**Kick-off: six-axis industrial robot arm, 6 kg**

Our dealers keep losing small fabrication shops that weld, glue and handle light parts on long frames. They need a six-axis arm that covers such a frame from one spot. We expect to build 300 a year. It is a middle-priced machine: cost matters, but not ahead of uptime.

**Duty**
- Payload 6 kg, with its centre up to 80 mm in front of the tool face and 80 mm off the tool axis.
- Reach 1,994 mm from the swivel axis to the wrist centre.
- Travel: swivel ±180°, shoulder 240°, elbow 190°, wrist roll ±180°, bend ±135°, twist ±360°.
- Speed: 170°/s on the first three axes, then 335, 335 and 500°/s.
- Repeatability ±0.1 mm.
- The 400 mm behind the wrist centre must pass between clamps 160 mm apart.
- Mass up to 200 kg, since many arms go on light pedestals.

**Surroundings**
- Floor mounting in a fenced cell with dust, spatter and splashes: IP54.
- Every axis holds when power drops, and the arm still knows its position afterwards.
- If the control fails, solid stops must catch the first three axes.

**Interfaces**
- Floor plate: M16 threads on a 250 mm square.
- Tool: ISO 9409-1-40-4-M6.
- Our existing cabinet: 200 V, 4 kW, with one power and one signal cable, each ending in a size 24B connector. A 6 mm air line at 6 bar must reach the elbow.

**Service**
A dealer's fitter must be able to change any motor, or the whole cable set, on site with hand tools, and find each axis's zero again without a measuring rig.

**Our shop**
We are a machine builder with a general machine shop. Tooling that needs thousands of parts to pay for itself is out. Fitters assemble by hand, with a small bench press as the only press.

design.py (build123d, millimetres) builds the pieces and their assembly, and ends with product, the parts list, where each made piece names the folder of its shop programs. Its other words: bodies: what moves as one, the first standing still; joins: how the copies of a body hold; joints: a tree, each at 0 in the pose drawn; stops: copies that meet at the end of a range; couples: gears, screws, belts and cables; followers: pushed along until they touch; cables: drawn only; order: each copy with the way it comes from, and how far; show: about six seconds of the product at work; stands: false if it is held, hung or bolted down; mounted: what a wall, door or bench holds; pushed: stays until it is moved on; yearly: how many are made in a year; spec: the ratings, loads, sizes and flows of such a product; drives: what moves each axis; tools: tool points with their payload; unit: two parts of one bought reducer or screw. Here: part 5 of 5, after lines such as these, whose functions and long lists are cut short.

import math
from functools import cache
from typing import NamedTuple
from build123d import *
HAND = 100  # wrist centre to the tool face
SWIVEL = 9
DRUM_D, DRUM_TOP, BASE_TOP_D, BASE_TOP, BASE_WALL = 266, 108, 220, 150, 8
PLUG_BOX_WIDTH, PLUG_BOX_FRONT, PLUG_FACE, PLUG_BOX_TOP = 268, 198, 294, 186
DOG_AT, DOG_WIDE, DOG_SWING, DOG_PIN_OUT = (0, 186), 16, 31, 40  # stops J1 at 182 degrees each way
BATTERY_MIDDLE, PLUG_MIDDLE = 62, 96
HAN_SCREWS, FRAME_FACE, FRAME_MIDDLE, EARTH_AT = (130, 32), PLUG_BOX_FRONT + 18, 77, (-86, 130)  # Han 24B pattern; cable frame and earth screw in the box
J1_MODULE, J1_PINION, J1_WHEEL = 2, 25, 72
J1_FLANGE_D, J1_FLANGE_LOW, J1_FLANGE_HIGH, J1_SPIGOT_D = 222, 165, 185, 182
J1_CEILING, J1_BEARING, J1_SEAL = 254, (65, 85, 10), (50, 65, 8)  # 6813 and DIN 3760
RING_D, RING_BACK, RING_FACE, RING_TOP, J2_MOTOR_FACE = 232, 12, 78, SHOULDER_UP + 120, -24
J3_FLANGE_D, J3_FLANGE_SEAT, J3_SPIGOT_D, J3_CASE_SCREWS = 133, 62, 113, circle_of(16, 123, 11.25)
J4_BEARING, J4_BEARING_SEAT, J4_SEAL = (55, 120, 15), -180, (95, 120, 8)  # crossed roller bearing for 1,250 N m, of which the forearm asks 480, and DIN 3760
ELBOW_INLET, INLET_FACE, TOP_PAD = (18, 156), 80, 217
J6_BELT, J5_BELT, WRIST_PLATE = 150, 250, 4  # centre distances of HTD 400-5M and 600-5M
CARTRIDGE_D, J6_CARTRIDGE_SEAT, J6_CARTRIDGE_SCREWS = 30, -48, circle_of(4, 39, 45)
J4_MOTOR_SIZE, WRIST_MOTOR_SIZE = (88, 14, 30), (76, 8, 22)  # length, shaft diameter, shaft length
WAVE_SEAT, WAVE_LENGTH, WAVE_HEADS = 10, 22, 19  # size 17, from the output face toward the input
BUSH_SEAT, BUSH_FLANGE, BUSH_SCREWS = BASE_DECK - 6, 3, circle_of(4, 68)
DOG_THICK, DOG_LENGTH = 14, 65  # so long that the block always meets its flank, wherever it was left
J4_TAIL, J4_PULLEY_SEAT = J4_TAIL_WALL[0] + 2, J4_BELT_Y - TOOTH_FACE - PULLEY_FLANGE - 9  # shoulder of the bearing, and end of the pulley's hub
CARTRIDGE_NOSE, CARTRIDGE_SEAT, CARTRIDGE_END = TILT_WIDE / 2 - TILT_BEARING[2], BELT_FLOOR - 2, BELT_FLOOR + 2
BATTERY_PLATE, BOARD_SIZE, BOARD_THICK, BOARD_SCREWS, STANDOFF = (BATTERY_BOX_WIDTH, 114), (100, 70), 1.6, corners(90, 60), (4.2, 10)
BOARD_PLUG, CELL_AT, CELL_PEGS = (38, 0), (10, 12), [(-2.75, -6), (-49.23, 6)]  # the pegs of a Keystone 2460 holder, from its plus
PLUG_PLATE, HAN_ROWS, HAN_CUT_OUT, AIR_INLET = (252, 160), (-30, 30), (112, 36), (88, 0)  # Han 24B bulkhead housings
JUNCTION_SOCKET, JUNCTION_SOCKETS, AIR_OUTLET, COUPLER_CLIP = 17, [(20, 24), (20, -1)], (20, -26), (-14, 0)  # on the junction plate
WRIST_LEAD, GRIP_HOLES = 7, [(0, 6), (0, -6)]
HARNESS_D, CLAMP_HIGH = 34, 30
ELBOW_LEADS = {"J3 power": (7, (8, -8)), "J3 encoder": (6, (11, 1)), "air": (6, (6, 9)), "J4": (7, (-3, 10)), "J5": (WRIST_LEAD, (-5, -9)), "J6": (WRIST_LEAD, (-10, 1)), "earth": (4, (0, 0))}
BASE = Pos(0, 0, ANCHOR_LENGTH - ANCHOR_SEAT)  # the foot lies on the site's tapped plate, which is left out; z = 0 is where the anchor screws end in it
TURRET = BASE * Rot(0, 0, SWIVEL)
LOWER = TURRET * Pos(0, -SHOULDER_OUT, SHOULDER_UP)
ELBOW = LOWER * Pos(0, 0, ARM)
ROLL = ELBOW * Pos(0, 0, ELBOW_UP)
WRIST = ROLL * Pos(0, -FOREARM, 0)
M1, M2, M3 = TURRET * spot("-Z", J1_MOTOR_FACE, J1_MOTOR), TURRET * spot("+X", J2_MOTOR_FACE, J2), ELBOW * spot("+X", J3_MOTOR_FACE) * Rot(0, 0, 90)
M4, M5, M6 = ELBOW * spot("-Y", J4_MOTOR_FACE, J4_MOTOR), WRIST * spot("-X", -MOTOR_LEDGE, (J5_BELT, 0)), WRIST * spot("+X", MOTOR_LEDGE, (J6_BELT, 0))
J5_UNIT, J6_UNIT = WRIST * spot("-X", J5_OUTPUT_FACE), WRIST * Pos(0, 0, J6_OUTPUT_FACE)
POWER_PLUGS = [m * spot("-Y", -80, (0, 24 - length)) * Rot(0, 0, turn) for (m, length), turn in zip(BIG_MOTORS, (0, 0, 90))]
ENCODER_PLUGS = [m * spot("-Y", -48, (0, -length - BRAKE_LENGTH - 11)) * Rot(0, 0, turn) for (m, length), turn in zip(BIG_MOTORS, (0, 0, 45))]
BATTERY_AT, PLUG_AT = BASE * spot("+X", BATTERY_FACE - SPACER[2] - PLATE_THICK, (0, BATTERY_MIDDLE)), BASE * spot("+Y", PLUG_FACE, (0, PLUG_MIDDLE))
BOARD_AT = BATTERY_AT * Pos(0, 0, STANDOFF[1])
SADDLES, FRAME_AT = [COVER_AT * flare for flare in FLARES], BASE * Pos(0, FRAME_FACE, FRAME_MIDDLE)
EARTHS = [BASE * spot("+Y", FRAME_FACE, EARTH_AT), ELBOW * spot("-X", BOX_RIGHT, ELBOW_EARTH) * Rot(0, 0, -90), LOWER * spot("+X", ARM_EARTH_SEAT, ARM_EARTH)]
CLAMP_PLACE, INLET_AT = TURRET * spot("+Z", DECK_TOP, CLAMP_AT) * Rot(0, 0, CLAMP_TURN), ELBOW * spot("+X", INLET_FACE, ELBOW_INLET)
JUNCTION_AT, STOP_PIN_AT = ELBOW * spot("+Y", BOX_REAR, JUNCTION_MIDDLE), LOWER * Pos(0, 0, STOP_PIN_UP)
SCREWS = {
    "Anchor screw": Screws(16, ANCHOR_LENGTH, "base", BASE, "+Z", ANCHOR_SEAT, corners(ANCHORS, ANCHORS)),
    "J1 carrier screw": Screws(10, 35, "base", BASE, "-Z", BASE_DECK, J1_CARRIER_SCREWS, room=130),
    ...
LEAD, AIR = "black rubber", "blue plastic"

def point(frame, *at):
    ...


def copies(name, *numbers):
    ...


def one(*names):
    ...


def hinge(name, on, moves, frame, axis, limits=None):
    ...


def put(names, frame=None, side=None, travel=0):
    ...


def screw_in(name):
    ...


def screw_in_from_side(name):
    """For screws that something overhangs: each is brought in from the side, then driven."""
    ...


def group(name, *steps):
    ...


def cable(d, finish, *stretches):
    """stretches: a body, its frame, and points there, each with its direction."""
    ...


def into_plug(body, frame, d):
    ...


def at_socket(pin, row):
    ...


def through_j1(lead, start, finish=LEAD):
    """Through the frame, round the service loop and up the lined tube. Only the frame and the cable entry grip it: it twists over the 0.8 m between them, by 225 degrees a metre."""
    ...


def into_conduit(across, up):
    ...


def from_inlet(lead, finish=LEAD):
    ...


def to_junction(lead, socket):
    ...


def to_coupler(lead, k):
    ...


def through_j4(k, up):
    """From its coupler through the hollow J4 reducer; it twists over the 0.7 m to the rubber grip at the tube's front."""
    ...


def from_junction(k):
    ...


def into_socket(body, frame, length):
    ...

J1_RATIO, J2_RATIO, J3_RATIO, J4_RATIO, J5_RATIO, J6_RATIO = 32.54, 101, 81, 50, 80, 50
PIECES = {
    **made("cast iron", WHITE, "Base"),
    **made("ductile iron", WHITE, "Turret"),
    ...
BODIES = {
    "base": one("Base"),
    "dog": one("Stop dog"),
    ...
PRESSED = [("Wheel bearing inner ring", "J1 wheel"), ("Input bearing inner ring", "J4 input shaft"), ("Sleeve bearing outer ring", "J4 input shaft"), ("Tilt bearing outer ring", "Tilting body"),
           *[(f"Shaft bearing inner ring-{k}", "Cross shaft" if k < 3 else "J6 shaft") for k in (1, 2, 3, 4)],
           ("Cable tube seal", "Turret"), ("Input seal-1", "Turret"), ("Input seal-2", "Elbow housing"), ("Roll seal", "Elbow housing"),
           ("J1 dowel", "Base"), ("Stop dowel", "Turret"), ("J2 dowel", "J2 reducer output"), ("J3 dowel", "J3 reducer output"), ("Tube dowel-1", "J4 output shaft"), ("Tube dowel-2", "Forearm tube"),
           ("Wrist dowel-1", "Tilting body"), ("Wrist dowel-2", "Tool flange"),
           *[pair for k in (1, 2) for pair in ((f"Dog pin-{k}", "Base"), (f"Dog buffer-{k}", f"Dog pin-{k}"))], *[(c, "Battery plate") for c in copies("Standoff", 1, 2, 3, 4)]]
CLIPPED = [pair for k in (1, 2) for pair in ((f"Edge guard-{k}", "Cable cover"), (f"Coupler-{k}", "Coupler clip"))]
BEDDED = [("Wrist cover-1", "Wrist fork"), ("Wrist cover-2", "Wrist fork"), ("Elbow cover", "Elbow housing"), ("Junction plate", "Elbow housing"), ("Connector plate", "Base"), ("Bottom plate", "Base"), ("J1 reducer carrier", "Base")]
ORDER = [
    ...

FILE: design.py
    group("cable cover", put("Cable cover"), put(copies("Harness saddle", 1, 2), LOWER, "-X", 20), screw_in("Lower saddle screw"), screw_in("Upper saddle screw"),
          *[put(f"Edge guard-{k + 1}", at, "+X", 15) for k, at in enumerate(SADDLES)]),
    put("@cable cover", LOWER, "+X", 60), put(copies("Contact washer", 1, 2, 3, 4), LOWER, "+X", 10), screw_in("Cable cover screw"),
    group("connectors", put("Connector plate"), put(copies("Base socket", 1, 2), PLUG_AT, "+Z", 25), screw_in("Socket screw"), put("Air union-1", PLUG_AT, "+Z", 35), put("Lock nut", PLUG_AT, "-Z", 20)),
    put("@connectors", PLUG_AT, "+Z", 25), screw_in("Connector plate screw"),
    group("batteries", put("Battery plate"), put("Battery gasket", BATTERY_AT, "+Z", 10), put(copies("Spacer", 1, 2, 3, 4), BATTERY_AT, "+Z", 10),
          put(copies("Standoff", 1, 2, 3, 4), BATTERY_AT, "-Z", 15), put("Battery board", BATTERY_AT, "+Z", 10), screw_in("Board screw")),
    put("@batteries", BASE, "-X", 40), screw_in("Battery plate screw"), put("Bottom plate", BASE, "-Z", 15), screw_in("Bottom plate screw"), *screw_in_from_side("Anchor screw"),
]
# Supply: the controller's cabinet is left out; its two cables end at the base sockets, the lower for power and the upper for signals.
#   200 V, three phases from each axis's servo amplifier: J1 and J2 12 A (31 A peak, 1.5 mm2, two contacts a phase), J3 6 A (12 A peak, 1 mm2), J4 1.5 A, J5 and J6 0.9 A (0.5 mm2)
#   The cabinet holds the fuses. Earth goes to the earth screw of the base, in the power trunk to those of the lower arm and the elbow, and with each motor's cable to its frame and so to its link
#   24 V, 3.5 A from the controller's brake outputs, one pair a brake in the motor's own cable; the stop circuit there drops amplifiers and brakes
#   5 V, 0.6 A and one serial pair for each encoder from its amplifier; 3.6 V from the battery board keeps the encoders' counts; 6 bar air for the tool
# All are torsion cables for 360 degrees a metre. J1 and J2 each have a power and an encoder cable.
# The cores of J3 to J6 run in a power trunk and a signal trunk, sleeved with the air tube along the arm, and fan out in the elbow.
# The harness is made up and tested on the bench: its frame, entry and inlet are split, its contacts are clipped into the base sockets last, and at the elbow it ends in
# the two junction sockets of J3, the plug of J4 and the couplers of J5 and J6, which all pass the inlet's hole. J3 and the wrist have leads of their own from there.
SERVICE_LOOP = [((0, 150, FRAME_MIDDLE), (0, -1, 0)), ((-48, 71, 77), (-0.9, -0.45, -0.1)), ((-95, 24, 48), (-0.25, -0.8, -0.5)), ((-73, -66, 27), (0.65, -0.75, 0)), ((45, -82, 27), (0.7, 0.75, 0)),
                ((58, -31, 36), (-0.25, 0.9, 0.35)), ((23, 2, 66), (-0.75, 0.1, 0.65)), ((0, 0, BUSH_SEAT - 5), (0, 0, 1))]
CONDUIT_START, LEAD_BEND = 11, 22
# From the clamp round the outside of the hub to the lower saddle, clear of the arm through all of J2
J2_LOOP = [into_conduit(0, 0), ("turret", CLAMP_PLACE, ((0, -CONDUIT_START, CLAMP_HIGH), "-Y")), ("turret", TURRET, ((204, -153, 317), (0.35, -0.63, 0.7))),
           ("arm", LOWER, ((219, 8, -40), (0.03, -0.12, 1)), ((209, 8, 70), (-0.18, -0.02, 1)), ((186, 3, 139), (-0.5, -0.08, 0.85)), ((160, 0, 193), (-0.3, 0, 1))),
           ("arm", SADDLES[0], ((8, 0, -CLAMP_HIGH), "-X"), ((-8, 0, -CLAMP_HIGH), "-X"))]
CABLES = [
    cable(*through_j1("J1 power", at_socket(14, 0)), ("turret", TURRET, ((-12, 50, 395), (-0.2, 0.4, 1))), into_plug("turret", POWER_PLUGS[0], 28)),
    cable(*through_j1("J2 power", at_socket(28, 0)), ("turret", TURRET, ((-11, -60, 340), "-Y"), ((-55, -106, 340), "-X"), ((-92, -108, 338), (-1, -0.1, 0))), into_plug("turret", POWER_PLUGS[1], 28)),
    cable(*through_j1("J1 encoder", at_socket(-34, 1)), ("turret", TURRET, ((-6, 24, 420), "+Z")), into_plug("turret", ENCODER_PLUGS[0], 14)),
    cable(*through_j1("J2 encoder", at_socket(-10, 1)), ("turret", TURRET, ((-4, -55, 356), "-Y"), ((-55, -108, 356), "-X"), ((-140, -114, 360), (-1, -0.2, 0))), into_plug("turret", ENCODER_PLUGS[1], 14)),
    cable(*through_j1("power trunk", at_socket(0, 0)), ("turret", TURRET, ((48, 0, 346), (1, 0, 0.1)), ((98, -11, 306), (0.12, -0.4, -0.9))), into_conduit(-6, -3)),
    cable(*through_j1("signal trunk", at_socket(-21, 1)), ("turret", TURRET, ((52, 13, 344), "+X"), ((102, 2, 305), (0.3, -0.4, -0.85))), into_conduit(7, -3)),
    cable(*through_j1("air", ("base", PLUG_AT, ((*AIR_INLET, -5), "-Z")), AIR), ("turret", TURRET, ((40, -26, 326), (1, -0.2, 0))), into_conduit(-1, 9)),
    cable(4, LEAD, ("base", BOARD_AT, ((*BOARD_PLUG, BOARD_THICK + 7), "+Z")), ("base", BASE, ((-80, 62, 100), (0.6, 1, 0.1)), ((-42, 130, 104), "+Y"), ((-44, FRAME_FACE, 110), "+Y"), ((-44, PLUG_FACE - 10, PLUG_MIDDLE + HAN_ROWS[1]), "+Y"))),
    cable(4, "green plastic", at_socket(-46, 0), ("base", EARTHS[0], ((2, 62, 22), (-0.3, -0.5, -1)), ((0, 30, 3), "-Y"), ((0, 12, 3), "-Y"))),  # protective earth
    cable(HARNESS_D, "#17181a plastic", *J2_LOOP,
          ("arm", LOWER, ((148, 0, 275), "+Z"), ((148, 0, 487), "+Z")), ("arm", SADDLES[1], ((-8, 0, -CLAMP_HIGH), "+X"), ((8, 0, -CLAMP_HIGH), "+X")), ("arm", LOWER, ((160, 0, 569), (0.3, 0, 1)), ((187, 0, 623), (0.55, 0, 0.85))),
          ("elbow", ELBOW, ((220, 0, -66), (0.55, 0, 1)), ((245, 6, 43), "+Z"), ((INLET_FACE + 56, *ELBOW_INLET), "-X"), ((INLET_FACE + 7, *ELBOW_INLET), "-X"))),
    cable(4, "green plastic", *J2_LOOP, ("arm", LOWER, ((145, 0, 266), "+Z"), ((127, 0, 284), "-X")), ("arm", EARTHS[2], ((0, 30, 3), "-Y"), ((0, 12, 3), "-Y"))),  # earth of the lower arm; it leaves the sleeve above the saddle
    to_junction("J3 power", 0),
    to_junction("J3 encoder", 1),
    cable(ELBOW_LEADS["J3 power"][0], LEAD, from_junction(0), into_plug("elbow", POWER_PLUGS[2], 28)),
    cable(ELBOW_LEADS["J3 encoder"][0], LEAD, from_junction(1), ("elbow", ELBOW, ((-40, 122, 96), (-0.4, -0.1, -1)), ((-80, 84, 40), (-1, -0.6, -0.8))), into_plug("elbow", ENCODER_PLUGS[2], 14)),
    cable(3, "grey plastic", ("elbow", ELBOW, ((-128, -53, -7), (0.2, -1, 0)), ((-108, -67, -4), (1, 0, 0.2)), ((-66, -67, 14), (1, 0, 0.8)), ((-56, -66, 38), (0, 0.2, 1)), ((-54, -38, 66), (0, 1, 0.2)),
                              ((-60, 38, 66), (0, 1, -0.2)), ((-72, 66, 38), (-0.2, 0.2, -1)), ((-78, 66, 20), "-Z"))),  # from the brake of J3 to its socket
    cable(*from_inlet("air", AIR), ("elbow", JUNCTION_AT, ((*AIR_OUTLET, -22), "+Z"), ((*AIR_OUTLET, -5), "+Z"))),
    cable(*from_inlet("earth", "green plastic"), ("elbow", ELBOW, ((10, 58, 150), "-X"), ((-58, 58, 150), "-X")), ("elbow", EARTHS[1], ((-15, 48, 5), "+X"), ((0, 30, 3), "-Y"), ((0, 12, 3), "-Y"))),
    cable(*from_inlet("J4"), into_socket("elbow", M4, J4_MOTOR_SIZE[0])),
    to_coupler("J5", 0),
    to_coupler("J6", 1),
    cable(*through_j4(0, GRIP_HOLES[1][1]), into_socket("forearm", M5, WRIST_MOTOR_SIZE[0])),
    cable(*through_j4(1, GRIP_HOLES[0][1]), ("forearm", WRIST, ((-10, J5_BELT + 26, 35), "-Y"), ((-20, J5_BELT - 30, 36), "-Y")), into_socket("forearm", M6, WRIST_MOTOR_SIZE[0])),
]
product = {
    "name": "Six-axis industrial robot arm, 6 kg, 1,994 mm",
    "yearly": 300,
    "pieces": PIECES,
    "bodies": {body: members + [c for name, s in SCREWS.items() if s.body == body for c in copies(name)] for body, members in BODIES.items()},
    "joins": [[*one(a, b), "press"] for a, b in PRESSED] + [[*one(a, b), "clamp"] for a, b in CLIPPED] + [[*one(a, b), "glue"] for a, b in [*BEDDED, ("Battery gasket", "Battery plate")]],
    "joints": [
        hinge("J1", "base", "turret", BASE * Pos(0, 0, J1_FLANGE_HIGH), "+Z", [-180 - SWIVEL, 180 - SWIVEL]),
        hinge("J2", "turret", "arm", LOWER * Pos(RING_FACE, 0, 0), "+X", [-90, 150]),
        hinge("J3", "arm", "elbow", ELBOW * Pos(J3_FLANGE_SEAT, 0, 0), "+X", [-110, 80]),
        hinge("J4", "elbow", "forearm", ROLL * Pos(0, J4_BEARING_SEAT - J4_BEARING[2] / 2, 0), "-Y", [-180, 180]),
        hinge("J5", "forearm", "hand", WRIST, "+X", [-135 - 90, 135 - 90]),
        hinge("J6", "hand", "flange", J6_UNIT, "+Z", [-360, 360]),
        hinge("dog", "base", "dog", BASE * Pos(*DOG_AT, BASE_TOP + DOG_THICK / 2), "+Z", [-DOG_SWING, DOG_SWING]),
        hinge("J1 wheel", "turret", "j1 wheel", BASE * Pos(0, 0, J1_CEILING), "+Z"),
        hinge("J1 rotor", "turret", "j1 rotor", M1, "-Z"),
        hinge("J2 rotor", "turret", "j2 rotor", M2, "+Z"),
        hinge("J3 rotor", "elbow", "j3 rotor", M3, "+Z"),
        hinge("J4 input", "elbow", "j4 input", ROLL * Pos(0, J4_TAIL, 0), "-Y"),
        hinge("J4 rotor", "elbow", "j4 rotor", M4, "+Z"),
        hinge("J5 input", "forearm", "j5 input", J5_UNIT * Pos(0, 0, WAVE_LENGTH), "-Z"),
        hinge("J5 rotor", "forearm", "j5 rotor", M5, "-Z"),
        hinge("J6 input", "hand", "j6 input", WRIST * Pos(0, 0, J6_CARTRIDGE_SEAT), "+Z"),
        hinge("J6 cross", "hand", "j6 cross", WRIST * Pos(CARTRIDGE_SEAT, 0, 0), "+X"),
        hinge("J6 rotor", "forearm", "j6 rotor", M6, "+Z"),
    ],
    "stops": [{"joint": "dog", "at": sign * DOG_SWING, "between": one("Stop dog", pin)} for sign, pin in ((-1, "Dog buffer-1"), (1, "Dog buffer-2"))],
    "followers": [{"joint": "dog", "between": one("Stop dog", "Stop block"), "pushed": True}],
    "couples": [
        {"follows": "J1 wheel", "drive": "J1", "ratio": -J1_RATIO, "between": one("J1 reducer centre gear", "J1 reducer carrier"), "unit": True},
        {"follows": "J1 rotor", "drive": "J1 wheel", "ratio": -J1_WHEEL / J1_PINION, "between": one("J1 pinion", "J1 wheel")},
        {"follows": "J2 rotor", "drive": "J2", "ratio": J2_RATIO, "between": one("J2 reducer input gear", "J2 reducer output"), "unit": True},
        {"follows": "J3 rotor", "drive": "J3", "ratio": -J3_RATIO, "between": one("J3 reducer input gear", "J3 reducer output"), "unit": True},
        {"follows": "J4 input", "drive": "J4", "ratio": -J4_RATIO, "between": one("J4 reducer wave generator", "J4 reducer output"), "unit": True},
        {"follows": "J4 rotor", "drive": "J4 input", "between": one("J4 motor pulley", "J4 driven pulley"), "belt": "J4 belt-1"},
        {"follows": "J5 input", "drive": "J5", "ratio": -J5_RATIO, "between": one("J5 reducer wave generator", "J5 reducer output"), "unit": True},
        {"follows": "J5 rotor", "drive": "J5 input", "between": one("Wrist pulley-1", "Wrist pulley-3"), "belt": "J5 belt-1"},
        {"follows": "J6 input", "drive": "J6", "ratio": -J6_RATIO, "between": one("J6 reducer wave generator", "J6 reducer output"), "unit": True},
        {"follows": "J6 cross", "drive": "J6 input", "ratio": 1, "between": one("Mitre gear-1", "Mitre gear-2")},
        {"follows": "J6 rotor", "drive": "J6 cross", "between": one("Wrist pulley-2", "Wrist pulley-4"), "belt": "J6 belt-1"},
    ],
    "drives": [
        {"joint": "J1", "by": one("Main motor stator-1", "Main motor rotor-1"), "rated": 490, "peak": 1225, "speed": 170, "brake": True},
        {"joint": "J2", "by": one("Main motor stator-2", "Main motor rotor-2"), "rated": 770, "peak": 1960, "speed": 170, "brake": True},
        {"joint": "J3", "by": one("J3 motor stator", "J3 motor rotor"), "rated": 245, "peak": 612, "speed": 170, "brake": True},
        {"joint": "J4", "by": one("J4 motor stator", "J4 motor rotor"), "rated": 36, "peak": 98, "speed": 335, "brake": True},
        {"joint": "J5", "by": one("Wrist motor stator-1", "Wrist motor rotor-1"), "rated": 15, "peak": 29, "speed": 335, "brake": True},
        {"joint": "J6", "by": one("Wrist motor stator-2", "Wrist motor rotor-2"), "rated": 10, "peak": 23, "speed": 500, "brake": True, "with": "J5"},
    ],
    "tools": [{"on": "Tool flange-1", "at": point(WRIST, 0, 0, -HAND), "payload_kg": 6}],
    "cables": CABLES,
    "order": ORDER,
    "show": [{"move": {"J1": -45, "J2": 35, "J3": 10, "J5": -45}, "seconds": 1.2},
             {"move": {"J1": 25, "J2": 45, "J3": -8, "J4": 30, "J5": -37, "J6": 180}, "seconds": 1.8, "steady": True},
             {"move": {"J1": 80, "J2": -35, "J3": 5, "J4": -90, "J5": -140, "J6": -200}, "seconds": 1.6},
             {"move": {"J1": 0, "J2": 0, "J3": 0, "J4": 0, "J5": 0, "J6": 0}, "seconds": 1.4}],
    "stands": False,  # bolted down, and worked behind a fence
    "mounted": one("Base") + copies("Anchor screw"),
    "spec": {"grams": 172000,
             "volts": 200, "watts": 4000, "ip": 54, "mates": [["Tool flange-1", "PCD 40"], ["Base-1", "holes 250"]]},
}
